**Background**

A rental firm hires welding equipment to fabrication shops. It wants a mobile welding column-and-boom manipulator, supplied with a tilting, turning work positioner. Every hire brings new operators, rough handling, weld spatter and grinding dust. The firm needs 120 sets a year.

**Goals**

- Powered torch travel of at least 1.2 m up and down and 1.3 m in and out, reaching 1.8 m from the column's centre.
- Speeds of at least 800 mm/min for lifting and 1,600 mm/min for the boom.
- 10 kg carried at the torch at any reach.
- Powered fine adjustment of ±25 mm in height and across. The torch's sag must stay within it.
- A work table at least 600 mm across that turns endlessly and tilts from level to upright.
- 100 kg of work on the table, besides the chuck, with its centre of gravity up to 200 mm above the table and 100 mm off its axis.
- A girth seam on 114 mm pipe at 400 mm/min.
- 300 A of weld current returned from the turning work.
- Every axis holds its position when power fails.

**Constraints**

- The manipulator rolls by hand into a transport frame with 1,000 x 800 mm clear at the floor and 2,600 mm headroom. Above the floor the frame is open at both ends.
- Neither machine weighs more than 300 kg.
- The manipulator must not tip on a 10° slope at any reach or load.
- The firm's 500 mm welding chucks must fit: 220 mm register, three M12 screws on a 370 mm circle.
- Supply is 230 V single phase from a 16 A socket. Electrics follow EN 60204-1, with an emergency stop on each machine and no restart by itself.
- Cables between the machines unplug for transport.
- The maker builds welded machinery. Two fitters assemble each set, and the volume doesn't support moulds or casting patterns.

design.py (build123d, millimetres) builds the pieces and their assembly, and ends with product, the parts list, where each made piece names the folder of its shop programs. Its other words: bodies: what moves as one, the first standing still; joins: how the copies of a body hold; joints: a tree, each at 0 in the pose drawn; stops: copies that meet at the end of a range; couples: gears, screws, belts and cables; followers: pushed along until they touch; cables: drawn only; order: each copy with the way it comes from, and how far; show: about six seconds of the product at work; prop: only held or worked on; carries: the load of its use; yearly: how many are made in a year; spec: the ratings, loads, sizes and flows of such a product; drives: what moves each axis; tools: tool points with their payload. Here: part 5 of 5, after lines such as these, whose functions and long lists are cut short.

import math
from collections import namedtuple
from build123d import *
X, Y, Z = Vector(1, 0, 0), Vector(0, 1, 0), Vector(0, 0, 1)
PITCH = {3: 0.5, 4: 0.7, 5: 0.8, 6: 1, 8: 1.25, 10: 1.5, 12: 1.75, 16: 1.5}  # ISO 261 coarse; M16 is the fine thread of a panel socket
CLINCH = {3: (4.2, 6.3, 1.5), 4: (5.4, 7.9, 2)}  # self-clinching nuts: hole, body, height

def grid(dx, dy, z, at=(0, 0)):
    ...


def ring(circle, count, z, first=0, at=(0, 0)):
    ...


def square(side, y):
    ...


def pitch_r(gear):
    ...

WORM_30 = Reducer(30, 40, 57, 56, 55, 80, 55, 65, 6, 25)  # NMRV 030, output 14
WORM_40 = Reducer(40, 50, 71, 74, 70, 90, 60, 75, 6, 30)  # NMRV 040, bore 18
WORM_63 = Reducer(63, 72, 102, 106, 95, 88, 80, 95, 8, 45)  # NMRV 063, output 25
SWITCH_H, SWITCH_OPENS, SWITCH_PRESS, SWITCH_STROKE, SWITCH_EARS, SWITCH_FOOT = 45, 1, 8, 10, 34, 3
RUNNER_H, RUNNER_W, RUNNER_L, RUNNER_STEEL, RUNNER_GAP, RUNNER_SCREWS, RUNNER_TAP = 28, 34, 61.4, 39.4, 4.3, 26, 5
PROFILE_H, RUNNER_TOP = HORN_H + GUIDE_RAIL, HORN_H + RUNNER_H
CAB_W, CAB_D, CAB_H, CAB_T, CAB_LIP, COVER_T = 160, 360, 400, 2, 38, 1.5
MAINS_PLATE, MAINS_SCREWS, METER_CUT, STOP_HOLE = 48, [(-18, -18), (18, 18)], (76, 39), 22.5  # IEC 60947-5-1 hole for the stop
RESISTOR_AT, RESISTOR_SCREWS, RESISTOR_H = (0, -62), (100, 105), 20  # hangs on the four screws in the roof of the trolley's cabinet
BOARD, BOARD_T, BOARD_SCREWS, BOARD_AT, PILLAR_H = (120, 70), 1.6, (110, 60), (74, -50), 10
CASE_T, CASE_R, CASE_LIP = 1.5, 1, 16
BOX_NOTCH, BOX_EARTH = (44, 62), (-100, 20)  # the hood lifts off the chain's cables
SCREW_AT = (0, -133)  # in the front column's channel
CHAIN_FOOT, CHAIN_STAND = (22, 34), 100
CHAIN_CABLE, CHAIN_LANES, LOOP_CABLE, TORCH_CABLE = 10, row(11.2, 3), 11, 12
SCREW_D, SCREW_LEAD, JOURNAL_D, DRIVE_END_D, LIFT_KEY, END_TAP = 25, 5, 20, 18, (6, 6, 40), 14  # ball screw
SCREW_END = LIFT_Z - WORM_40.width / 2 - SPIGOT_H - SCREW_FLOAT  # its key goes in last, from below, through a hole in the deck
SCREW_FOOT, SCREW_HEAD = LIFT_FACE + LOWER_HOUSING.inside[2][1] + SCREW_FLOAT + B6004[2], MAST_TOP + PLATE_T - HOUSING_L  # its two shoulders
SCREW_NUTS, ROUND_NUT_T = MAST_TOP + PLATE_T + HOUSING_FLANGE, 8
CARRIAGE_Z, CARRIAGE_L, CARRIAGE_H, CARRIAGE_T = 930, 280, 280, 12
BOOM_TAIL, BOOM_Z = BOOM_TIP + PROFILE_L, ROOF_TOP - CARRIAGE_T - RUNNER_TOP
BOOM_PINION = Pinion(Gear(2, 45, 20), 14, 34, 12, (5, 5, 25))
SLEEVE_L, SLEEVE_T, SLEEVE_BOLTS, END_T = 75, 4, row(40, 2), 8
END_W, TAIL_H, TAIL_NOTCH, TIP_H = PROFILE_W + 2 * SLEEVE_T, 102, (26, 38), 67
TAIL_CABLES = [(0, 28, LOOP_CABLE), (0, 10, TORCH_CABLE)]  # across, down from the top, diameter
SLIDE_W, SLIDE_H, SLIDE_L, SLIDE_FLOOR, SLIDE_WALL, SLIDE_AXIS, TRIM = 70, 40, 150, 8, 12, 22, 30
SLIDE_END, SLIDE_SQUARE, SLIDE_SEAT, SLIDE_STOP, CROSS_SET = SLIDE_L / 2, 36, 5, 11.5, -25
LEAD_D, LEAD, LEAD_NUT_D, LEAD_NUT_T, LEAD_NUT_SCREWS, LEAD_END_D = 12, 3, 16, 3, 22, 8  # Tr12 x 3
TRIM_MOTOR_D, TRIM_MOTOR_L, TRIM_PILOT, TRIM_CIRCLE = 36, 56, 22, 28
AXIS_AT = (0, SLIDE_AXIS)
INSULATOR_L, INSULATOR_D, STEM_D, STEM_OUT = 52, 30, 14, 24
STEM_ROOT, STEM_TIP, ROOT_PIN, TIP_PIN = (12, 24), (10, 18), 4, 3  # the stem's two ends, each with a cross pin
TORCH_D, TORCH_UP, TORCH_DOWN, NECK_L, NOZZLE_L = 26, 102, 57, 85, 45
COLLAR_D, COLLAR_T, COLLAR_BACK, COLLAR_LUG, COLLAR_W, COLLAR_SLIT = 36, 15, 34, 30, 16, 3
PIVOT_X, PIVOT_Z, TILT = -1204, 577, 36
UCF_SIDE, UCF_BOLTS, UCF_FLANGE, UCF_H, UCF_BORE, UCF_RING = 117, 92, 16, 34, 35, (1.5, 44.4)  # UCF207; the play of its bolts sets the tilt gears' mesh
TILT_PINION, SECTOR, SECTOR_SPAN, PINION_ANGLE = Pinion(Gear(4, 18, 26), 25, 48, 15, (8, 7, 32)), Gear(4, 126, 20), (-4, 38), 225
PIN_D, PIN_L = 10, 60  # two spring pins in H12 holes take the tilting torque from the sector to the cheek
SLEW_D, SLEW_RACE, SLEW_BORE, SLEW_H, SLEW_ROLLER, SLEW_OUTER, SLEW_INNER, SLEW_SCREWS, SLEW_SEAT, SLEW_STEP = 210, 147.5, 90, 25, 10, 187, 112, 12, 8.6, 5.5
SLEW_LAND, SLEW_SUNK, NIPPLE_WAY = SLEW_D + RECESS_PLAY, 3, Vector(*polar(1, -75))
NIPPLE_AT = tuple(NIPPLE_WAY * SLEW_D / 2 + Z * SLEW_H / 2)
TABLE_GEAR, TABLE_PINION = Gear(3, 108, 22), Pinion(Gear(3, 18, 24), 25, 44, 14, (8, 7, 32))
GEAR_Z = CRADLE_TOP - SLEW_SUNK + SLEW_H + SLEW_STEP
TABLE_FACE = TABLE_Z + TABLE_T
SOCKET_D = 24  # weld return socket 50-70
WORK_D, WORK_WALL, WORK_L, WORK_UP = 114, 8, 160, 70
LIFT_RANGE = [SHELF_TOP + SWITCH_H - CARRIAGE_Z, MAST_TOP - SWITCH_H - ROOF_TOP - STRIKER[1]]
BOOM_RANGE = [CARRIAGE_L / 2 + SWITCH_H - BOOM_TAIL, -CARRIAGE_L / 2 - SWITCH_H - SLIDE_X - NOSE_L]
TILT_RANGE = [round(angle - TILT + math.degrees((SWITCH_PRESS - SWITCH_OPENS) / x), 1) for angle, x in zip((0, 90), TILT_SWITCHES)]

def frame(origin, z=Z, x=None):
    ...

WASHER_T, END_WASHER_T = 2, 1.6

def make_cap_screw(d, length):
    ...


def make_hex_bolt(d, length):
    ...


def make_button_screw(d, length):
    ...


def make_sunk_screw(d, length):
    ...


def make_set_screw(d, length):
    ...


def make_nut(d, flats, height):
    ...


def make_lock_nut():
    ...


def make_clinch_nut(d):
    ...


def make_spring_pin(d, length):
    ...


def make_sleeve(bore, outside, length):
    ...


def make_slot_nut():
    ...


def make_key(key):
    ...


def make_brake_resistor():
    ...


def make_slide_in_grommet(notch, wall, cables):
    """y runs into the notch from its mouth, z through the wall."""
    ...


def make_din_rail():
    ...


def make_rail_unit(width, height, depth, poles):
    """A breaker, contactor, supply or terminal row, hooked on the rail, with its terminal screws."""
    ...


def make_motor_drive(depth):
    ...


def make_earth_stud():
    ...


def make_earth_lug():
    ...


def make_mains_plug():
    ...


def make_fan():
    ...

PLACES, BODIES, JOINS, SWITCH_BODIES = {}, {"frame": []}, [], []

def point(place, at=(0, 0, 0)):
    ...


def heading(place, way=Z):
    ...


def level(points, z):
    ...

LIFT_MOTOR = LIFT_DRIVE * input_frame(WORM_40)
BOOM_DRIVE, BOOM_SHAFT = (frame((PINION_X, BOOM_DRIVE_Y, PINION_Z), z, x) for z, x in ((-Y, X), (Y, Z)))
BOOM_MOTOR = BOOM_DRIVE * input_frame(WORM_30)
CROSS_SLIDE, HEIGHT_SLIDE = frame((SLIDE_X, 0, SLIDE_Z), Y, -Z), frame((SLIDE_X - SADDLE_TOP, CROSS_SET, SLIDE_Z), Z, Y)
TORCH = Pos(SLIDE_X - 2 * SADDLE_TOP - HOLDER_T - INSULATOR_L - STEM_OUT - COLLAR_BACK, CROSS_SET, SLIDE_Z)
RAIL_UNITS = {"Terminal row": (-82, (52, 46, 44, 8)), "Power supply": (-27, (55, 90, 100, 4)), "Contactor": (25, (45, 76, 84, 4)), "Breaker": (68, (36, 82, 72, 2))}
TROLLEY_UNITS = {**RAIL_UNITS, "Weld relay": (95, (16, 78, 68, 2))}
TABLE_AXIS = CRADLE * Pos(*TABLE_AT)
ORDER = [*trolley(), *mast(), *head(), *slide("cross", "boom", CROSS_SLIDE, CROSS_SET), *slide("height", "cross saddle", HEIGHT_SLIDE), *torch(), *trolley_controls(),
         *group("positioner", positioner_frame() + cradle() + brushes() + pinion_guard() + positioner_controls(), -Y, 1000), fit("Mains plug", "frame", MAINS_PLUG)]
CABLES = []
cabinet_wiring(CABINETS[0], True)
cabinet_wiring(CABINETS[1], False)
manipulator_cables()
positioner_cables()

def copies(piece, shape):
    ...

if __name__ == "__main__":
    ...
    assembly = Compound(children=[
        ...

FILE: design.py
        *copies("Toggle nut", make_nut(6, 10, 2.5)),  # Toggle nut
        *copies("DIN rail", make_din_rail()),  # DIN rail
        *copies("Terminal row", make_rail_unit(*RAIL_UNITS["Terminal row"][1])),  # Terminal row
        *copies("Power supply", make_rail_unit(*RAIL_UNITS["Power supply"][1])),  # Power supply
        *copies("Contactor", make_rail_unit(*RAIL_UNITS["Contactor"][1])),  # Contactor
        *copies("Breaker", make_rail_unit(*RAIL_UNITS["Breaker"][1])),  # Breaker
        *copies("Weld relay", make_rail_unit(*TROLLEY_UNITS["Weld relay"][1])),  # Weld relay
        *copies("DC drive", make_motor_drive(55)),  # DC drive
        *copies("Brake resistor", make_brake_resistor()),  # Brake resistor
        *copies("Inverter", make_motor_drive(105)),  # Inverter
        *copies("Fan", make_fan()),  # Fan
        *copies("Board pillar", make_sleeve(3, CLINCH[3][0], PILLAR_H)),  # Board pillar
        *copies("Clinch nut M3", make_clinch_nut(3)),  # Clinch nut M3
        *copies("Clinch nut M4", make_clinch_nut(4)),  # Clinch nut M4
        *copies("Box grommet", make_slide_in_grommet(BOX_NOTCH, CASE_T, [(x, CHAIN_STAND / 2, CHAIN_CABLE) for x in CHAIN_LANES])),  # Box grommet
        *copies("Tail grommet", make_slide_in_grommet(TAIL_NOTCH, END_T, TAIL_CABLES)),  # Tail grommet
        *copies("Earth stud", make_earth_stud()),  # Earth stud
        *copies("Earth lug", make_earth_lug()),  # Earth lug
        *copies("Earth lock washer", make_sleeve(5.3, 10, 1)),  # Earth lock washer
        *copies("Earth nut", make_nut(5, 8, 4.7)),  # Earth nut
        *copies("Mains plug", make_mains_plug()),  # Mains plug
        *copies("Slot nut", make_slot_nut()),  # Slot nut
        *copies("Key 5x5x25", make_key(BOOM_PINION.key)),  # Key 5x5x25
        *copies("Key 6x6x40", make_key(LIFT_KEY)),  # Key 6x6x40

        *copies("Key 8x7x32", make_key(TILT_PINION.key)),  # Key 8x7x32
        *copies("Large washer M6", make_sleeve(6.4, 18, END_WASHER_T)),  # Large washer M6
        *copies("Large washer M8", make_sleeve(8.4, 24, WASHER_T)),  # Large washer M8
        *copies("Nut M8", make_nut(8, 13, 6.8)),  # Nut M8
        *copies("Nut M12", make_nut(12, 18, 10.8)),  # Nut M12
        *copies("Spring pin 3x16", make_spring_pin(TIP_PIN, COLLAR_W)),  # Spring pin 3x16
        *copies("Spring pin 4x30", make_spring_pin(ROOT_PIN, INSULATOR_D)),  # Spring pin 4x30
        *copies("Spring pin 10x60", make_spring_pin(PIN_D, PIN_L)),  # Spring pin 10x60
        *copies("Lock nut M8", make_lock_nut()),  # Lock nut M8
        *copies("Button screw M3x6", make_button_screw(3, 6)),  # Button screw M3x6
        *copies("Button screw M4x6", make_button_screw(4, 6)),  # Button screw M4x6
        *copies("Button screw M4x8", make_button_screw(4, 8)),  # Button screw M4x8
        *copies("Button screw M4x10", make_button_screw(4, 10)),  # Button screw M4x10
        *copies("Button screw M4x12", make_button_screw(4, 12)),  # Button screw M4x12
        *copies("Cap screw M3x10", make_cap_screw(3, 10)),  # Cap screw M3x10
        *copies("Cap screw M3x16", make_cap_screw(3, 16)),  # Cap screw M3x16
        *copies("Cap screw M3x20", make_cap_screw(3, 20)),  # Cap screw M3x20
        *copies("Cap screw M4x8", make_cap_screw(4, 8)),  # Cap screw M4x8
        *copies("Cap screw M4x10", make_cap_screw(4, 10)),  # Cap screw M4x10
        *copies("Cap screw M4x12", make_cap_screw(4, 12)),  # Cap screw M4x12
        *copies("Cap screw M4x16", make_cap_screw(4, 16)),  # Cap screw M4x16
        *copies("Cap screw M4x40", make_cap_screw(4, 40)),  # Cap screw M4x40
        *copies("Cap screw M5x10", make_cap_screw(5, 10)),  # Cap screw M5x10
        *copies("Cap screw M5x12", make_cap_screw(5, 12)),  # Cap screw M5x12
        *copies("Cap screw M5x16", make_cap_screw(5, 16)),  # Cap screw M5x16
        *copies("Cap screw M5x35", make_cap_screw(5, 35)),  # Cap screw M5x35
        *copies("Cap screw M5x40", make_cap_screw(5, 40)),  # Cap screw M5x40
        *copies("Cap screw M6x12", make_cap_screw(6, 12)),  # Cap screw M6x12
        *copies("Cap screw M6x16", make_cap_screw(6, 16)),  # Cap screw M6x16
        *copies("Cap screw M6x55", make_cap_screw(6, 55)),  # Cap screw M6x55
        *copies("Cap screw M8x20", make_cap_screw(8, 20)),  # Cap screw M8x20
        *copies("Cap screw M8x25", make_cap_screw(8, 25)),  # Cap screw M8x25
        *copies("Cap screw M8x35", make_cap_screw(8, 35)),  # Cap screw M8x35
        *copies("Cap screw M8x60", make_cap_screw(8, 60)),  # Cap screw M8x60
        *copies("Cap screw M8x65", make_cap_screw(8, 65)),  # Cap screw M8x65
        *copies("Cap screw M8x70", make_cap_screw(8, 70)),  # Cap screw M8x70
        *copies("Cap screw M10x40", make_cap_screw(10, 40)),  # Cap screw M10x40
        *copies("Cap screw M10x60", make_cap_screw(10, 60)),  # Cap screw M10x60
        *copies("Cap screw M12x55", make_cap_screw(12, 55)),  # Cap screw M12x55
        *copies("Hex bolt M6x12", make_hex_bolt(6, 12)),  # Hex bolt M6x12
        *copies("Hex bolt M8x14", make_hex_bolt(8, 14)),  # Hex bolt M8x14
        *copies("Hex bolt M8x16", make_hex_bolt(8, 16)),  # Hex bolt M8x16
        *copies("Hex bolt M8x18", make_hex_bolt(8, 18)),  # Hex bolt M8x18
        *copies("Hex bolt M8x25", make_hex_bolt(8, 25)),  # Hex bolt M8x25
        *copies("Hex bolt M8x50", make_hex_bolt(8, 50)),  # Hex bolt M8x50
        *copies("Hex bolt M10x20", make_hex_bolt(10, 20)),  # Hex bolt M10x20
        *copies("Hex bolt M12x40", make_hex_bolt(12, 40)),  # Hex bolt M12x40
        *copies("Set screw M4x4", make_set_screw(4, 4)),  # Set screw M4x4
        *copies("Set screw M5x8", make_set_screw(5, 8)),  # Set screw M5x8
        *copies("Set screw M6x12", make_set_screw(6, 12)),  # Set screw M6x12
        *copies("Set screw M8x8", make_set_screw(8, 8)),  # Set screw M8x8
        *copies("Set screw M10x10", make_set_screw(10, 10)),  # Set screw M10x10
        *copies("Sunk screw M6x30", make_sunk_screw(6, 30)),  # Sunk screw M6x30
        *copies("Sunk screw M8x20", make_sunk_screw(8, 20)),  # Sunk screw M8x20
    ])

S235, DC01, C45, AL6061, AL6063, SHAFTING = "mild steel S235", "steel DC01", "steel C45", "aluminium 6061-T6", "aluminium 6063-T6", "hardened shaft steel"
S355, GALVANISED, PHENOLIC, COPPER = "structural steel S355", "galvanised steel DX51D", "phenolic laminate", "copper"
CRMO = "alloy steel 42CrMo4"  # cut as sold, hardened and tempered to 30 HRC
BLUE, BLACK, SLATE, RED = "#0a92cf paint", "#1e1f22 paint", "#3a4150 paint", "#d0242c plastic"
SILVER, OXIDE, ZINC = "anodised aluminium", "blackened steel", "zinc steel"
SWIVEL_CASTOR, FIXED_CASTOR = "swivel castor with brake, 100 x 32 red polyurethane, 150 kg", "fixed castor, 100 x 32 red polyurethane, 150 kg"
LIFT_UNIT = "DC gear motor 90 V 200 W 1800 rpm with 24 V 2 N m spring brake and worm gearbox size 40, 10:1"
BOOM_UNIT = "DC gear motor 90 V 40 W 1800 rpm with tachometer, 9:1 gearhead and worm gearbox size 30, 30:1"
TILT_UNIT = "induction gear motor IEC 63, 230 V 0.18 kW 1350 rpm with self-locking double worm gearbox 40/63, 300:1, short shaft"
TABLE_UNIT = "induction gear motor IEC 63, 230 V 0.18 kW 1350 rpm with self-locking double worm gearbox 40/63, 300:1, long shaft"
TRIM_UNIT = "short planetary gear motor 36 mm, 24 V, 80 rpm, 0.6 N m"
BALL_SCREW, LEAD_SCREW = "ball screw 25 x 5 with flanged nut and safety nut, ends machined", "lead screw Tr12 x 3 with brass flange nut, ends machined"
UCF207, SLEWING_RING = "four-bolt flange bearing, 35 bore, UCF207 pattern", "bolted crossed roller bearing 90 x 210 x 25, static 76.8 kN"
CHUCK, TORCH_UNIT, LIMIT_SWITCH = "self-centring three-jaw welding chuck 500", "machine MIG torch 350 A with 3 m cable and plug", "plunger limit switch, 1 NC, 24 V 3 A, opens at 1 of 10 mm"
MAINS_UNIT, STOP_UNIT, METER_UNIT = "rotary mains switch 16 A 2-pole, off-on-start with spring return, red on yellow", "emergency stop button 22 mm, head 30, 2 NC", "digital voltmeter 79 x 43, 0 to 10 V"
DRAG_CHAIN = "drag chain 12 x 34, R55, 80 links of 25 with end brackets"
# Each kind has its own key, and its pins on the side that is dead when it is pulled. Each socket and its plug are marked with the same number.
POLES = {"Power": "3 poles, 250 V 16 A", "Motor": "7 poles, 400 V 10 A", "Signal": "12 poles, 24 V 5 A", "Switch": "4 poles, 24 V 5 A",
         "Pendant": "19 poles, 24 V 3 A", "Stop": "5 poles, 24 V 5 A"}


def made(folder, material, finish):
    return {"folder": folder, "material": material, "finish": finish}


def bought(name, material, finish, grams, tapped=()):
    return {"bought": name, "material": material, "finish": finish, "grams": grams, **({"threads": tapped} if tapped else {})}


def threads(d, pitch, starts, run, male=False):
    return [{"male": male, "d": d, "pitch": pitch, "from": list(p), "to": list(Vector(p) + run)} for p in starts]


def panel_socket(kind):
    return bought("keyed circular panel socket, " + POLES[kind], "PA6", "black plastic", 12, threads(20, 1.5, [(0, 0, 0)], Z * -9, True) + threads(18, 1, [(0, 0, 4)], Z * 10, True))


def cable_plug(kind):
    return bought("keyed circular plug with cord grip, " + POLES[kind], "PA6", "black plastic", 22, threads(18, 1, [(0, 0, 5)], Z * 9))


def reducer_threads(size):
    return [t for side in (-1, 1) for t in threads(size.bolt, PITCH[size.bolt], ring(size.circle, 4, side * size.width / 2, 45), Z * (-2 * side * size.bolt))]


def joint(name, kind, on, moves, place, **more):
    return {"name": name, "type": kind, "on": on, "moves": moves, "at": point(place), "axis": heading(place), **more}


def spindle(name, on, place):
    return joint(name, "hinge", on, name, place)


def geared(follows, drive, ratio, follower, driver, **more):
    return {"follows": follows, "drive": drive, "ratio": ratio, "between": [follower, driver], **more}


product = {
    "name": "Mobile welding column and boom manipulator with tilting positioner",
    "yearly": 120,
    "pieces": {
        "Deck": made("deck", S235, BLUE),
        "Ballast plate": made("ballast_plate", S235, BLUE),
        "Pedestal wall": made("pedestal_wall", S235, BLUE),
        "Pedestal top": made("pedestal_top", S235, BLUE),
        "Foot plate": made("foot_plate", S235, BLUE),
        "Foot upright": made("foot_upright", S235, BLUE),
        "Foot shelf": made("foot_shelf", S235, BLUE),
        "Stop block": made("stop_block", S235, BLUE),
        "Foot clamp": made("foot_clamp", S235, BLUE),
        "Head plate": made("head_plate", S235, BLUE),
        "Head lug": made("head_lug", S235, BLUE),
        "Head clamp": made("head_clamp", S235, BLUE),
        "Carriage side": made("carriage_side", S235, BLUE),
        "Carriage roof": made("carriage_roof", S235, BLUE),
        "Striker": made("striker", S235, BLUE),
        "Boom sleeve": made("boom_sleeve", S235, BLUE),
        "Tail plate": made("tail_plate", S235, BLUE),
        "Tip clamp": made("tip_clamp", S235, BLUE),
        "Tip cap": made("tip_cap", S235, BLUE),
        "Tip spacer": made("tip_spacer", S235, BLUE),
        "Tip plate": made("tip_plate", S235, BLUE),
        "Nose plate": made("nose_plate", S235, BLUE),
        "Face plate": made("face_plate", S235, BLUE),
        "Cabinet rail": made("cabinet_rail", S235, BLUE),
        "Pendant handle": made("pendant_handle", S235, BLUE),
        "Leg": made("leg", S235, BLUE),
        "Cross tube": made("cross_tube", S235, BLUE),
        "Pad": made("pad", S235, BLUE),
        "Near stand": made("near_stand", S235, BLUE),
        "Far stand": made("far_stand", S235, BLUE),
        "Front band": made("front_band", S235, BLUE),
        "Back band": made("back_band", S235, BLUE),
        "Gusset": made("gusset", S235, BLUE),
        "Tie bar": made("tie_bar", S235, BLUE),
        "Switch tab": made("switch_tab", S235, BLUE),
        "Tilt stop": made("tilt_stop", S235, BLUE),
        "Cabinet post": made("cabinet_post", S235, BLUE),
        "Carriage floor": made("carriage_floor", S355, BLUE),
        "Trolley cabinet": made("trolley_cabinet", DC01, BLUE),
        "Positioner cabinet": made("positioner_cabinet", DC01, BLUE),
        "Cabinet roof": made("cabinet_roof", DC01, BLUE),
        "Trolley cabinet roof": made("trolley_cabinet_roof", DC01, BLUE),
        "Cabinet floor": made("cabinet_floor", DC01, BLUE),
        "Cabinet cover": made("cabinet_cover", DC01, BLUE),
        "Box base": made("box_base", DC01, BLUE),
        "Box hood": made("box_hood", DC01, BLUE),
        "Pendant base": made("pendant_base", DC01, BLUE),
        "Pendant hood": made("pendant_hood", DC01, BLUE),
        "Drive hanger": made("drive_hanger", S235, BLACK),
        "Drive angle": made("drive_angle", S235, BLACK),
        "Cradle top": made("cradle_top", S235, BLACK),
        "Cradle cheek": made("cradle_cheek", S235, BLACK),
        "Cradle front": made("cradle_front", S235, BLACK),
        "Cradle back": made("cradle_back", S235, BLACK),
        "Table guard": made("table_guard", DC01, BLACK),
        "Gear lid": made("gear_lid", DC01, BLACK),
        "Guard foot": made("guard_foot", S235, BLACK),
        "Pinion guard": made("pinion_guard", DC01, BLACK),
        "Guard lid": made("guard_lid", DC01, BLACK),
        "Column": made("column", AL6063, SILVER),
        "Boom": made("boom", AL6063, SILVER),
        "Guide block": made("guide_block", AL6063, "aluminium"),
        "Slide body": made("slide_body", AL6061, SILVER),
        "Slide saddle": made("slide_saddle", AL6061, SILVER),
        "Motor mount": made("motor_mount", AL6061, SILVER),
        "Torch block": made("torch_block", AL6061, SILVER),
        "Torch clamp": made("torch_clamp", AL6061, SILVER),
        "Torch stem": made("torch_stem", C45, ZINC),
        "Slide cover": made("slide_cover", AL6061, SILVER),
        "Drive neck": made("drive_neck", AL6061, SILVER),
        "Slide rod": made("slide_rod", SHAFTING, "ground steel"),
        "Lower housing": made("lower_housing", C45, OXIDE),
        "Upper housing": made("upper_housing", C45, OXIDE),
        "Boom pinion": made("boom_pinion", C45, OXIDE),
        "Tilt pinion": made("tilt_pinion", CRMO, OXIDE),
        "Table pinion": made("table_pinion", CRMO, OXIDE),
        "Table hub": made("table_hub", C45, OXIDE),
        "Chuck spigot": made("chuck_spigot", S235, OXIDE),
        "Trunnion": made("trunnion", C45, OXIDE),
        "Tilt axle": made("tilt_axle", C45, OXIDE),
        "Coupling": made("coupling", C45, OXIDE),
        "Rack": made("rack", C45, "bright steel"),
        "Sector": made("sector", C45, OXIDE),
        "Table gear": made("table_gear", C45, OXIDE),
        "Table": made("table", S235, OXIDE),
        "Gear spacer": made("gear_spacer", S235, OXIDE),
        "Guard spacer": made("guard_spacer", S235, OXIDE),
        "Chassis plate": made("chassis_plate", GALVANISED, "zinc steel"),
        "Drive shim": made("drive_shim", GALVANISED, "zinc steel"),
        "Relay board": made("relay_board", "FR4", "green"),
        "Torch insulator": made("torch_insulator", PHENOLIC, "black plastic"),
        "Brush holder": made("brush_holder", PHENOLIC, "black plastic"),
        "Return ring": made("return_ring", COPPER, "copper"),
        "Brush spring": made("brush_spring", "spring steel", "steel"),
        "Swivel plate": bought(SWIVEL_CASTOR, "steel", ZINC, 295),
        "Swivel fork": bought(SWIVEL_CASTOR, "steel", ZINC, 362),
        "Brake pedal": bought(SWIVEL_CASTOR, "steel", ZINC, 62),
        "Fixed fork": bought(FIXED_CASTOR, "steel", ZINC, 450),
        "Swivel wheel": bought(SWIVEL_CASTOR, "PA6", "#c8c4bc plastic", 85),
        "Swivel tyre": bought(SWIVEL_CASTOR, "polyurethane", "#9c3c38 plastic", 115),
        "Fixed wheel": bought(FIXED_CASTOR, "PA6", "#c8c4bc plastic", 85),
        "Fixed tyre": bought(FIXED_CASTOR, "polyurethane", "#9c3c38 plastic", 115),
        "Lift reducer": bought(LIFT_UNIT, "aluminium", SILVER, 1500, reducer_threads(WORM_40)),
        "Oil cap": bought(LIFT_UNIT, "steel", BLACK, 15),
        "Lift wheel": bought(LIFT_UNIT, "bronze", "bronze", 600),
        "Lift motor": bought(LIFT_UNIT, "steel", BLACK, 2600),
        "Lift rotor": bought(LIFT_UNIT, "steel", "steel", 1500),
        "Lift brake": bought(LIFT_UNIT, "steel", ZINC, 900),
        "Boom reducer": bought(BOOM_UNIT, "aluminium", SILVER, 800, reducer_threads(WORM_30)),
        "Boom wheel shaft": bought(BOOM_UNIT, "steel", "steel", 400),
        "Boom gearhead": bought(BOOM_UNIT, "aluminium", SLATE, 900),
        "Boom motor": bought(BOOM_UNIT, "steel", SLATE, 1300),
        "Boom rotor": bought(BOOM_UNIT, "steel", "steel", 800),
        "Tilt reducer": bought(TILT_UNIT, "aluminium", SLATE, 3500, reducer_threads(WORM_63)),
        "Tilt wheel shaft": bought(TILT_UNIT, "steel", "steel", 2400),
        "Tilt middle shaft": bought(TILT_UNIT, "steel", "steel", 1500),
        "Tilt first stage": bought(TILT_UNIT, "aluminium", SLATE, 1500),
        "Tilt motor": bought(TILT_UNIT, "aluminium", SLATE, 2900),
        "Tilt rotor": bought(TILT_UNIT, "steel", "steel", 1500),
        "Table reducer": bought(TABLE_UNIT, "aluminium", BLACK, 3500, reducer_threads(WORM_63)),
        "Table wheel shaft": bought(TABLE_UNIT, "steel", "steel", 2400),
        "Table middle shaft": bought(TABLE_UNIT, "steel", "steel", 1500),
        "Table first stage": bought(TABLE_UNIT, "aluminium", BLACK, 1500),
        "Table motor": bought(TABLE_UNIT, "aluminium", BLACK, 2900),
        "Table rotor": bought(TABLE_UNIT, "steel", "steel", 1500),
        "Ball screw": bought(BALL_SCREW, "steel", "bright steel", 7000, threads(JOURNAL_D, 1.5, [(0, 0, SCREW_NUTS - 2)], Z * (2 * ROUND_NUT_T + 4), True) + threads(6, 1, [(0, 0, SCREW_END)], Z * END_TAP)),
        "Ball nut": bought(BALL_SCREW, "steel", "steel", 380),
        "Safety nut": bought(BALL_SCREW, "bronze", "bronze", 340),
        "Round nut": bought("slotted round nut M20 x 1.5", "steel", OXIDE, 38, threads(JOURNAL_D, 1.5, [(0, 0, 0)], Z * ROUND_NUT_T)),
        "Bearing 6004 outer ring": {"bought": "BEARING 6004"},
        "Bearing 6004 inner ring": {"bought": "BEARING 6004"},
        "Bearing 6005 outer ring": {"bought": "BEARING 6005"},
        "Bearing 6005 inner ring": {"bought": "BEARING 6005"},
        "Bearing 608 outer ring": {"bought": "BEARING 608"},
        "Bearing 608 inner ring": {"bought": "BEARING 608"},
        "Bearing 32904 outer ring": bought("taper roller bearing 32904, 20 x 37 x 12", "bearing steel", "bright steel", 33),
        "Bearing 32904 inner ring": bought("taper roller bearing 32904, 20 x 37 x 12", "bearing steel", "bright steel", 23),
        "Guide rail": bought("profile rail size 15, 1950 long, holes at 60, ends chamfered", "bearing steel", "ground steel", 2830),
        "Runner": bought("ball runner block size 15, standard, 11.4 kN", "bearing steel", "ground steel", 180, threads(4, 0.7, square(RUNNER_SCREWS, RUNNER_H), Y * -RUNNER_TAP)),
        "Flange bearing housing": bought(UCF207, "cast iron", "#26332e paint", 1284),
        "Flange bearing insert": bought(UCF207, "bearing steel", "bright steel", 216, threads(8, 1.25, [(UCF_BORE / 2, 0, UCF_RING[1] - 6)], X * 5.5)),
        "Slewing outer ring": bought(SLEWING_RING, "bearing steel", "steel", 3041, threads(6, 1, [NIPPLE_AT], NIPPLE_WAY * -8)),
        "Slewing inner ring": bought(SLEWING_RING, "bearing steel", "steel", 1859, threads(8, 1.25, ring(SLEW_INNER, SLEW_SCREWS, 0), Z * SLEW_H)),
        "Grease nipple": bought("grease nipple M6, DIN 71412 A, straight", "steel", ZINC, 3.1, threads(6, 1, [(0, 0, 0)], Z * -5.5, True)),
        "Slide bush": bought("flanged composite bush 12 x 14 x 12, flange 20", "mild steel strip with sintered bronze and PTFE lining", "tin-plated steel", 4.9),
        "Lead screw": bought(LEAD_SCREW, "steel", "bright steel", 115, threads(8, 1.25, [(0, 0, 2 - SLIDE_END)], Z * -13, True)),
        "Lead nut": bought(LEAD_SCREW, "brass", "brass", 32),
        "Trim motor": bought(TRIM_UNIT, "steel", ZINC, 190, threads(3, 0.5, ring(TRIM_CIRCLE, 4, 0, 45), Z * 7)),
        "Trim rotor": bought(TRIM_UNIT, "steel", "steel", 80),
        "Chuck body": bought(CHUCK, "cast iron", "#4a4644 paint", 27000),
        "Chuck face": bought(CHUCK, "steel", "#1f6f6c paint", 8500),
        "Jaw guide": bought(CHUCK, "steel", "#6e6a6c paint", 260),
        "Chuck jaw": bought(CHUCK, "steel", OXIDE, 1050),
        "Work tube": {**bought("steel pipe 114 x 8, the work", "steel", "#96602f paint", 3350), "prop": True},
        "Torch body": bought(TORCH_UNIT, "PA6", "black plastic", 420),
        "Torch nozzle": bought(TORCH_UNIT, "copper", "nickel", 45),
        "Torch plug": bought(TORCH_UNIT, "brass", "#e0a020 plastic", 180),
        "Trigger plug": bought("torch trigger plug, 2 pins", "PA6", "black plastic", 12),
        "Brush": bought("copper-graphite brush 32 x 25 with braid, 200 A", "copper graphite", "copper", 105),
        "Return socket": bought("welding panel socket 50-70, insulated, 400 A", "brass", "black plastic", 110, threads(SOCKET_D, 1.5, [(0, 0, 0)], Z * -22, True)),
        "Socket nut": bought("insulating lock nut M24 x 1.5", "PA6", "black plastic", 4, threads(SOCKET_D, 1.5, [(0, 0, 0)], Z * 6)),
        "Limit switch": bought(LIMIT_SWITCH, "zinc", "dark grey paint", 40),
        "Switch plunger": bought(LIMIT_SWITCH, "steel", "bright steel", 6),
        "Reed switch": bought("reed switch 4 x 25, normally closed, 24 V 0.25 A, with leads", "PA6", "black plastic", 1),
        "Magnet": {"bought": "MAGNET 6x3"},
        "Standing chain": bought(DRAG_CHAIN, "PA6", "black plastic", 410),
        "Moving chain": bought(DRAG_CHAIN, "PA6", "black plastic", 240),
        "Cable gland": bought("cable gland M20 x 1.5, nylon", "PA6", "black plastic", 10, threads(20, 1.5, [(0, 0, 0)], Z * -9, True)),
        "Gland nut": bought("gland lock nut M20 x 1.5", "PA6", "black plastic", 2, threads(20, 1.5, [(0, 0, 0)], Z * 5)),
        "Power socket": panel_socket("Power"),
        "Power plug": cable_plug("Power"),
        "Motor socket": panel_socket("Motor"),
        "Motor plug": cable_plug("Motor"),
        "Signal socket": panel_socket("Signal"),
        "Signal plug": cable_plug("Signal"),
        "Switch socket": panel_socket("Switch"),
        "Switch plug": cable_plug("Switch"),
        "Pendant socket": panel_socket("Pendant"),
        "Pendant plug": cable_plug("Pendant"),
        "Stop socket": panel_socket("Stop"),
        "Stop plug": cable_plug("Stop"),
        "Slide socket": bought("panel socket M12, A-coded, 5 poles, 4 A", "brass", "nickel", 18, threads(16, 1.5, [(0, 0, 0)], Z * -END_T, True) + threads(12, 1, [(0, 0, 4)], Z * 6)),
        "Slide plug": bought("angled plug M12, A-coded, 5 poles, 4 A", "PA6", "black plastic", 14, threads(12, 1, [(0, 0, 4)], Z * 6, True)),
        "Mains switch": bought(MAINS_UNIT, "PA6", "grey plastic", 90, threads(4, 0.7, level(MAINS_SCREWS, -CAB_T), Z * -10)),
        "Mains plate": bought(MAINS_UNIT, "PC", "#f2d630 plastic", 12),
        "Mains knob": bought(MAINS_UNIT, "PC", RED, 14),
        "Stop button": bought(STOP_UNIT, "PC", RED, 20, threads(22, 1, [(0, 0, 0)], Z * -16, True)),
        "Stop contacts": bought(STOP_UNIT, "PA6", "black plastic", 30, threads(22, 1, [(0, 0, -CAB_T)], Z * -15)),
        "Speed meter": bought(METER_UNIT, "ABS", "#a9a9ad plastic", 45),
        "Meter window": bought(METER_UNIT, "PC", "#3c1230 plastic", 3),
        "Potentiometer": bought("potentiometer 5 kOhm 2 W, bush M9 x 0.75", "steel", ZINC, 25, threads(9, 0.75, [(0, 0, -CAB_T)], Z * 7, True)),
        "Potentiometer nut": bought("panel nut M9 x 0.75", "brass", ZINC, 1, threads(9, 0.75, [(0, 0, 0)], Z * 2)),
        "Speed knob": bought("push-on control knob 28, for a 6 mm shaft", "ABS", "black plastic", 6),
        "Toggle switch": bought("toggle switch on-off-on, 24 V 3 A, bush M6 x 0.75", "brass", "chrome", 7, threads(6, 0.75, [(0, 0, 0)], Z * 8, True)),
        "Jog switch": bought("toggle switch (on)-off-(on), spring return, 24 V 3 A, bush M6 x 0.75", "brass", "chrome", 7, threads(6, 0.75, [(0, 0, 0)], Z * 8, True)),
        "Weld switch": bought("toggle switch off-on-(start), spring return from start, 24 V 3 A, bush M6 x 0.75", "brass", "chrome", 7, threads(6, 0.75, [(0, 0, 0)], Z * 8, True)),
        "Toggle nut": bought("panel nut M6 x 0.75", "brass", "chrome", 1, threads(6, 0.75, [(0, 0, 0)], Z * 2.5)),
        "DIN rail": bought("top-hat rail EN 60715, 35 x 7.5", "steel", ZINC, 80),
        "Terminal row": bought("rail terminal block, 8 ways with earth, 2.5 mm2", "PA6", "grey plastic", 80),
        "Power supply": bought("rail power supply 230 V to 24 V 4 A, 96 W", "PA6", "#30507c plastic", 420),
        "Contactor": bought("contactor 9 A, 3 poles and a holding contact, coil 24 V DC", "PA6", "dark grey plastic", 320),
        "Breaker": bought("circuit breaker 2-pole C10, 230 V", "PA6", "white plastic", 220),
        "Weld relay": bought("rail relay, 2 changeover contacts of 8 A, coil 24 V DC 0.5 W with diode", "PA6", "grey plastic", 60),
        "DC drive": bought("reversing DC motor driver, converter 230 V to 90 V 4 A", "aluminium", "black plastic", 420),
        "Brake resistor": bought("braking resistor 47 Ohm 100 W, aluminium case", "aluminium", SILVER, 400, threads(4, 0.7, grid(*RESISTOR_SCREWS, 0), Z * -6)),
        "Inverter": bought("inverter 0.4 kW, 230 V single phase in, 2.5 A out", "PC", "dark grey plastic", 750),
        "Fan": bought("fan 60 x 15 with guard, 24 V 1.5 W", "PBT", "black plastic", 45),
        "Board pillar": {"bought": "STANDOFF M3x10"},
        "Clinch nut M3": {"bought": "CLINCH M3"},
        "Clinch nut M4": {"bought": "CLINCH M4"},
        "Box grommet": bought("slide-in grommet with strain relief, 3 cables of 10", "rubber", "black rubber", 14),
        "Tail grommet": bought("slit slide-in grommet with strain relief, cables of 11 and 12", "rubber", "black rubber", 12),
        "Earth stud": bought("earthing stud M5 x 12, for welding", "mild steel", "copper", 2, threads(5, 0.8, [(0, 0, 2)], Z * 10, True)),
        "Earth lug": bought("ring lug M5 for 2.5 mm2", "copper", ZINC, 1.5),
        "Earth lock washer": bought("toothed lock washer DIN 6798 A 5.3", "spring steel", ZINC, 0.4),
        "Earth nut": {"bought": "ISO4032 M5"},
        "Mains plug": bought("earthed mains plug 230 V 16 A", "PVC", "black plastic", 50),
        "Slot nut": bought("T-slot nut for profile, slot 8, M8, steel", "mild steel", ZINC, 12.6, threads(8, 1.25, [(0, 0, 1.2)], Z * -7.6)),
        "Key 5x5x25": bought("parallel key DIN 6885 A 5 x 5 x 25", "steel C45", "steel", 4.7),
        "Key 6x6x40": bought("parallel key DIN 6885 A 6 x 6 x 40", "steel C45", "steel", 10.9),
        "Key 8x7x32": bought("parallel key DIN 6885 A 8 x 7 x 32", "steel C45", "steel", 13.3),
        "Large washer M6": bought("large washer ISO 7093 M6", "steel", ZINC, 2.8),
        "Large washer M8": bought("large washer ISO 7093 M8", "steel", ZINC, 6.2),
        "Nut M8": {"bought": "ISO4032 M8", "finish": ZINC},
        "Nut M12": {"bought": "ISO4032 M12", "finish": ZINC},
        "Spring pin 3x16": bought("slotted spring pin ISO 8752 3 x 16, heavy duty, 6.32 kN", "spring steel", OXIDE, 0.53),
        "Spring pin 4x30": bought("slotted spring pin ISO 8752 4 x 30, heavy duty, 11.24 kN", "spring steel", OXIDE, 1.8),
        "Spring pin 10x60": bought("slotted spring pin ISO 8752 10 x 60, heavy duty, 70.16 kN", "spring steel", OXIDE, 22),
        "Lock nut M8": {"bought": "ISO7040 M8"},
        "Button screw M3x6": {"bought": "ISO7380 M3x6", "finish": ZINC},
        "Button screw M4x6": {"bought": "ISO7380 M4x6", "finish": ZINC},
        "Button screw M4x8": {"bought": "ISO7380 M4x8", "finish": ZINC},
        "Button screw M4x10": {"bought": "ISO7380 M4x10", "finish": ZINC},
        "Button screw M4x12": {"bought": "ISO7380 M4x12", "finish": ZINC},
        "Cap screw M3x10": {"bought": "ISO4762 M3x10", "finish": OXIDE},
        "Cap screw M3x16": {"bought": "ISO4762 M3x16", "finish": OXIDE},
        "Cap screw M3x20": {"bought": "ISO4762 M3x20", "finish": OXIDE},
        "Cap screw M4x8": {"bought": "ISO4762 M4x8", "finish": OXIDE},
        "Cap screw M4x10": {"bought": "ISO4762 M4x10", "finish": OXIDE},
        "Cap screw M4x12": {"bought": "ISO4762 M4x12", "finish": OXIDE},
        "Cap screw M4x16": {"bought": "ISO4762 M4x16", "finish": OXIDE},
        "Cap screw M4x40": {"bought": "ISO4762 M4x40", "finish": OXIDE},
        "Cap screw M5x10": {"bought": "ISO4762 M5x10", "finish": OXIDE},
        "Cap screw M5x12": {"bought": "ISO4762 M5x12", "finish": OXIDE},
        "Cap screw M5x16": {"bought": "ISO4762 M5x16", "finish": OXIDE},
        "Cap screw M5x35": {"bought": "ISO4762 M5x35", "finish": OXIDE},
        "Cap screw M5x40": {"bought": "ISO4762 M5x40", "finish": OXIDE},
        "Cap screw M6x12": {"bought": "ISO4762 M6x12", "finish": OXIDE},
        "Cap screw M6x16": {"bought": "ISO4762 M6x16", "finish": OXIDE},
        "Cap screw M6x55": {"bought": "ISO4762 M6x55", "finish": OXIDE},
        "Cap screw M8x20": {"bought": "ISO4762 M8x20", "finish": OXIDE},
        "Cap screw M8x25": {"bought": "ISO4762 M8x25", "finish": OXIDE},
        "Cap screw M8x35": {"bought": "ISO4762 M8x35", "finish": OXIDE},
        "Cap screw M8x60": {"bought": "ISO4762 M8x60", "finish": OXIDE},
        "Cap screw M8x65": {"bought": "ISO4762 M8x65", "finish": OXIDE},
        "Cap screw M8x70": {"bought": "ISO4762 M8x70", "finish": OXIDE},
        "Cap screw M10x40": {"bought": "ISO4762 M10x40", "finish": OXIDE},
        "Cap screw M10x60": {"bought": "ISO4762 M10x60", "finish": OXIDE},
        "Cap screw M12x55": {"bought": "ISO4762 M12x55", "finish": OXIDE},
        "Hex bolt M6x12": {"bought": "ISO4017 M6x12", "finish": ZINC},
        "Hex bolt M8x14": {"bought": "ISO4017 M8x14", "finish": ZINC},
        "Hex bolt M8x16": {"bought": "ISO4017 M8x16", "finish": ZINC},
        "Hex bolt M8x18": {"bought": "ISO4017 M8x18", "finish": ZINC},
        "Hex bolt M8x25": {"bought": "ISO4017 M8x25", "finish": ZINC},
        "Hex bolt M8x50": {"bought": "ISO4017 M8x50", "finish": ZINC},
        "Hex bolt M10x20": {"bought": "ISO4017 M10x20", "finish": ZINC},
        "Hex bolt M12x40": {"bought": "ISO4017 M12x40", "finish": ZINC},
        "Set screw M4x4": {"bought": "ISO4026 M4x4", "finish": OXIDE},
        "Set screw M5x8": {"bought": "ISO4026 M5x8", "finish": OXIDE},
        "Set screw M6x12": {"bought": "ISO4026 M6x12", "finish": OXIDE},
        "Set screw M8x8": {"bought": "ISO4026 M8x8", "finish": OXIDE},
        "Set screw M10x10": {"bought": "ISO4026 M10x10", "finish": ZINC},
        "Sunk screw M6x30": {"bought": "ISO10642 M6x30", "finish": ZINC},
        "Sunk screw M8x20": {"bought": "ISO10642 M8x20", "finish": ZINC},
    },
    "bodies": BODIES,
    # Set screws, and all screws in guides, drives and slides, go in with medium threadlocker; the two round nuts are locked on each other
    "joins": JOINS,
    "joints": [
        # The lift runs only while its switch is held; the boom is drawn in only to clear the positioner
        joint("lift", "slide", "frame", "carriage", Pos(0, 0, CARRIAGE_Z), range=LIFT_RANGE, after={"boom": BOOM_RANGE[1]}),
        joint("boom", "slide", "carriage", "boom", frame((0, 0, BOOM_Z + PROFILE_H), X), range=BOOM_RANGE),
        joint("cross trim", "slide", "boom", "cross saddle", CROSS_SLIDE * Pos(*AXIS_AT), range=[-TRIM - CROSS_SET, TRIM - CROSS_SET]),
        joint("height trim", "slide", "cross saddle", "height saddle", HEIGHT_SLIDE * Pos(*AXIS_AT), range=[-TRIM, TRIM]),
        joint("tilt", "hinge", "frame", "cradle", frame((PIVOT_X, 0, PIVOT_Z), Y), range=TILT_RANGE),
        spindle("table", "cradle", TABLE_AXIS * Pos(0, 0, GEAR_Z)),
        spindle("lift screw", "frame", Pos(*SCREW_AT, SCREW_FOOT)),
        spindle("lift rotor", "frame", LIFT_MOTOR),
        spindle("boom pinion", "carriage", BOOM_SHAFT),
        spindle("boom rotor", "carriage", BOOM_MOTOR),
        spindle("cross screw", "boom", CROSS_SLIDE * Pos(*AXIS_AT)),
        spindle("height screw", "cross saddle", HEIGHT_SLIDE * Pos(*AXIS_AT)),
        *[spindle(f"{name} {part}", on, PLACES[f"{name.capitalize()} {piece}"][0]) for name, on in (("tilt", "frame"), ("table", "cradle"))
          for part, piece in (("pinion", "wheel shaft"), ("middle shaft", "middle shaft"), ("rotor", "rotor"))],
        *[spindle(f"fork {k}", "frame", place) for k, place in enumerate(PLACES["Swivel fork"], 1)],
        *[spindle(f"wheel {k}", f"fork {k}", place) for k, place in enumerate(PLACES["Swivel wheel"], 1)],
        *[spindle(f"wheel {k}", "frame", place) for k, place in enumerate(PLACES["Fixed wheel"], 3)],
        *[joint(f"plunger {k}", "slide", on, f"plunger {k}", place, range=[-SWITCH_STROKE, 0]) for k, (on, place) in enumerate(zip(SWITCH_BODIES, PLACES["Limit switch"]), 1)],
    ],
    "couples": [
        geared("lift screw", "lift", -360 / SCREW_LEAD, "Ball screw-1", "Ball nut-1", unit=True),
        geared("lift rotor", "lift screw", 10, "Lift rotor-1", "Lift wheel-1", unit=True),
        geared("boom pinion", "boom", math.degrees(1 / pitch_r(BOOM_PINION.gear)), "Boom pinion-1", "Rack-1"),
        geared("boom rotor", "boom pinion", 9 * 30, "Boom rotor-1", "Boom wheel shaft-1", unit=True),
        geared("cross screw", "cross trim", -360 / LEAD, "Lead screw-1", "Lead nut-1", unit=True),
        geared("height screw", "height trim", -360 / LEAD, "Lead screw-2", "Lead nut-2", unit=True),
        geared("tilt pinion", "tilt", -SECTOR.teeth / TILT_PINION.gear.teeth, "Tilt pinion-1", "Sector-1"),
        geared("tilt middle shaft", "tilt pinion", 60, "Tilt middle shaft-1", "Tilt wheel shaft-1", unit=True),
        geared("tilt rotor", "tilt middle shaft", 5, "Tilt rotor-1", "Tilt middle shaft-1", unit=True),
        geared("table pinion", "table", -TABLE_GEAR.teeth / TABLE_PINION.gear.teeth, "Table pinion-1", "Table gear-1"),
        geared("table middle shaft", "table pinion", 60, "Table middle shaft-1", "Table wheel shaft-1", unit=True),
        geared("table rotor", "table middle shaft", 5, "Table rotor-1", "Table middle shaft-1", unit=True),
    ],
    "stops": [
        {"joint": "lift", "at": LIFT_RANGE[0], "between": ["Carriage floor-1", "Stop block-1"]},
        {"joint": "lift", "at": LIFT_RANGE[1], "between": ["Striker-1", "Stop block-2"]},
        {"joint": "boom", "at": BOOM_RANGE[0], "between": ["Tail plate-1", "Carriage roof-1"]},
        {"joint": "boom", "at": BOOM_RANGE[1], "between": ["Nose plate-1", "Carriage roof-1"]},
        *[{"joint": "tilt", "at": at, "between": ["Cradle cheek-1", f"Tilt stop-{k}"]} for k, at in enumerate(TILT_RANGE, 1)],
        *[{"joint": name, "at": end * TRIM - setting, "between": [f"Slide saddle-{k}", f"Slide body-{k}"]}
          for k, name, setting in ((1, "cross trim", CROSS_SET), (2, "height trim", 0)) for end in (-1, 1)],
    ],
    "followers": [{"joint": f"plunger {k}", "between": [f"Switch plunger-{k}", striker + "-1"], "toward": 1}
                  for k, striker in enumerate(("Carriage floor", "Nose plate", "Tail plate", "Striker", "Cradle cheek", "Cradle cheek"), 1)],
    "drives": [
        {"joint": "lift", "by": ["Lift motor-1", "Lift rotor-1"], "rated": 5000, "peak": 8000, "speed": 15, "brake": True},
        {"joint": "boom", "by": ["Boom motor-1", "Boom rotor-1"], "rated": 400, "peak": 600, "speed": 31},
        {"joint": "cross trim", "by": ["Trim motor-1", "Trim rotor-1"], "rated": 300, "peak": 450, "speed": 4},
        {"joint": "height trim", "by": ["Trim motor-2", "Trim rotor-2"], "rated": 300, "peak": 450, "speed": 4},
        {"joint": "tilt", "by": ["Tilt motor-1", "Tilt rotor-1"], "rated": 600, "peak": 1000, "speed": 3.8},
        {"joint": "table", "by": ["Table motor-1", "Table rotor-1"], "rated": 300, "peak": 500, "speed": 9},  # at 100 Hz
    ],
    "tools": [{"on": "Torch block-1", "at": point(TORCH, (0, 0, -TORCH_DOWN - NECK_L - NOZZLE_L)), "payload_kg": 10},
              {"on": "Table-1", "at": point(TABLE_AXIS, (0, 0, TABLE_FACE + WORK_UP + WORK_L / 2)), "payload_kg": 100}],
    # With the boom right out at the top and the front castors turned inward, the trolley tips at 18 degrees with the torch alone and at 13 under the full load.
    # Right out, the boom bends 2.5 mm with the torch alone and 5 under the full load; the height trim takes this up.
    "carries": [{"on": ["Table-1"], "newtons": 1000}, {"on": ["Torch block-1"], "newtons": 100}],
    # Rails, alike in both cabinets:
    #   230 V AC, 10 A: mains plug > positioner's switch > breaker > contactor > terminal row > drives; the 11 mm floor cable feeds the trolley's switch from that breaker.
    #   24 V DC, 4 A: rail supply on the breaker > stop loop, and > the contactor's third pole > 1.5 A fuse on the relay board; the trolley's also feeds the carriage box through chain cable 1.
    #   Earth: plug > terminal rows > a stud in each cabinet, each mains or 90 V motor by a core of its cable, and the carriage box's stud through chain cable 3.
    # Motors, brake and fan; every drive stops on a ramp of 0.2 s, which is 3 mm at most:
    #   lift, 90 V, 2.2 A peak (8 kN), tripping after 0.3 s over 0.8 A (2 kN): DC drive 1 with the braking resistor, 9 mm cable into the pedestal;
    #     its brake, 24 V 0.5 A, from the board's brake output in the same cable, through the drive's ready contact.
    #   boom, 90 V, 0.6 A (1 A peak), and its tachometer: DC drive 2, chain cable 3, then a 7 mm lead from the carriage box.
    #   cross and height trim, 24 V, 0.5 A each behind a 0.75 A fuse: relay pairs of the carriage box's board, the hanging 11 mm loop, then a 5 mm lead each. Fan: that board's inlet.
    #   tilt and table, 3 x 230 V, 1.1 A (1.8 A peak): inverters 1 and 2, a 9 mm cable each.
    # Inputs:
    #   limit switches open one relay's coil each: lift on pair A and boom on pair B (chain cable 2) of the trolley's board, tilt on pair A of the positioner's,
    #     the slides' reed switches on both pairs of the carriage box's, through their motors' leads. The endless table's inputs are linked.
    #   pendant (8 mm cable of 19 cores, four of them for its stop button) and panel toggles: the boards' command terminals. Speed knob and meter: drive 2 of their cabinet.
    #   each contactor holds itself in on 24 V through one contact of each stop button (8 mm floor cable; a bridged plug lets one machine work alone). Any button, or a loss of
    #     the mains, drops both: all drives stop and the brake falls in. They stay out until the mains switch is turned to start, and a board stays dead until all its toggles are off.
    #   the pendant's weld switch pulls the weld relay in at start, from the 24 V behind the contactor; the relay holds itself while the switch is on. Its second contact closes the welder's
    #     trigger circuit through two cores of chain cable 1 and of the hanging loop, and the trigger plug. A stop ends the arc, which stays out until the switch is pushed to start again.
    # Weld current, 300 A: plug at the tail > torch cable > work > chuck, table and gear > copper ring > two brushes and braids > socket on the cradle. The welder is not part of the product.
    "cables": CABLES,
    # Each weldment is welded, machined and painted before anything is screwed to it; cables are laid before the covers close
    "order": ORDER,
    "show": [
        {"move": {"lift": 415, "boom": 500, "tilt": -30}, "seconds": 1.2},
        {"move": {"tilt": 53}, "seconds": 1},
        {"move": {"lift": -260, "boom": 200}, "seconds": 1.2},
        {"move": {"cross trim": 25, "height trim": -22}, "seconds": 0.5},
        {"move": {"table": 360}, "seconds": 2, "steady": True},
        {"move": {"lift": 100, "boom": 350, "height trim": 15}, "seconds": 0.7},
    ],
    "spec": {"grams": 525000, "volts": 230},  # estimate: manipulator 275 kg with its ballast, positioner 210 kg, chuck and work 40 kg
}
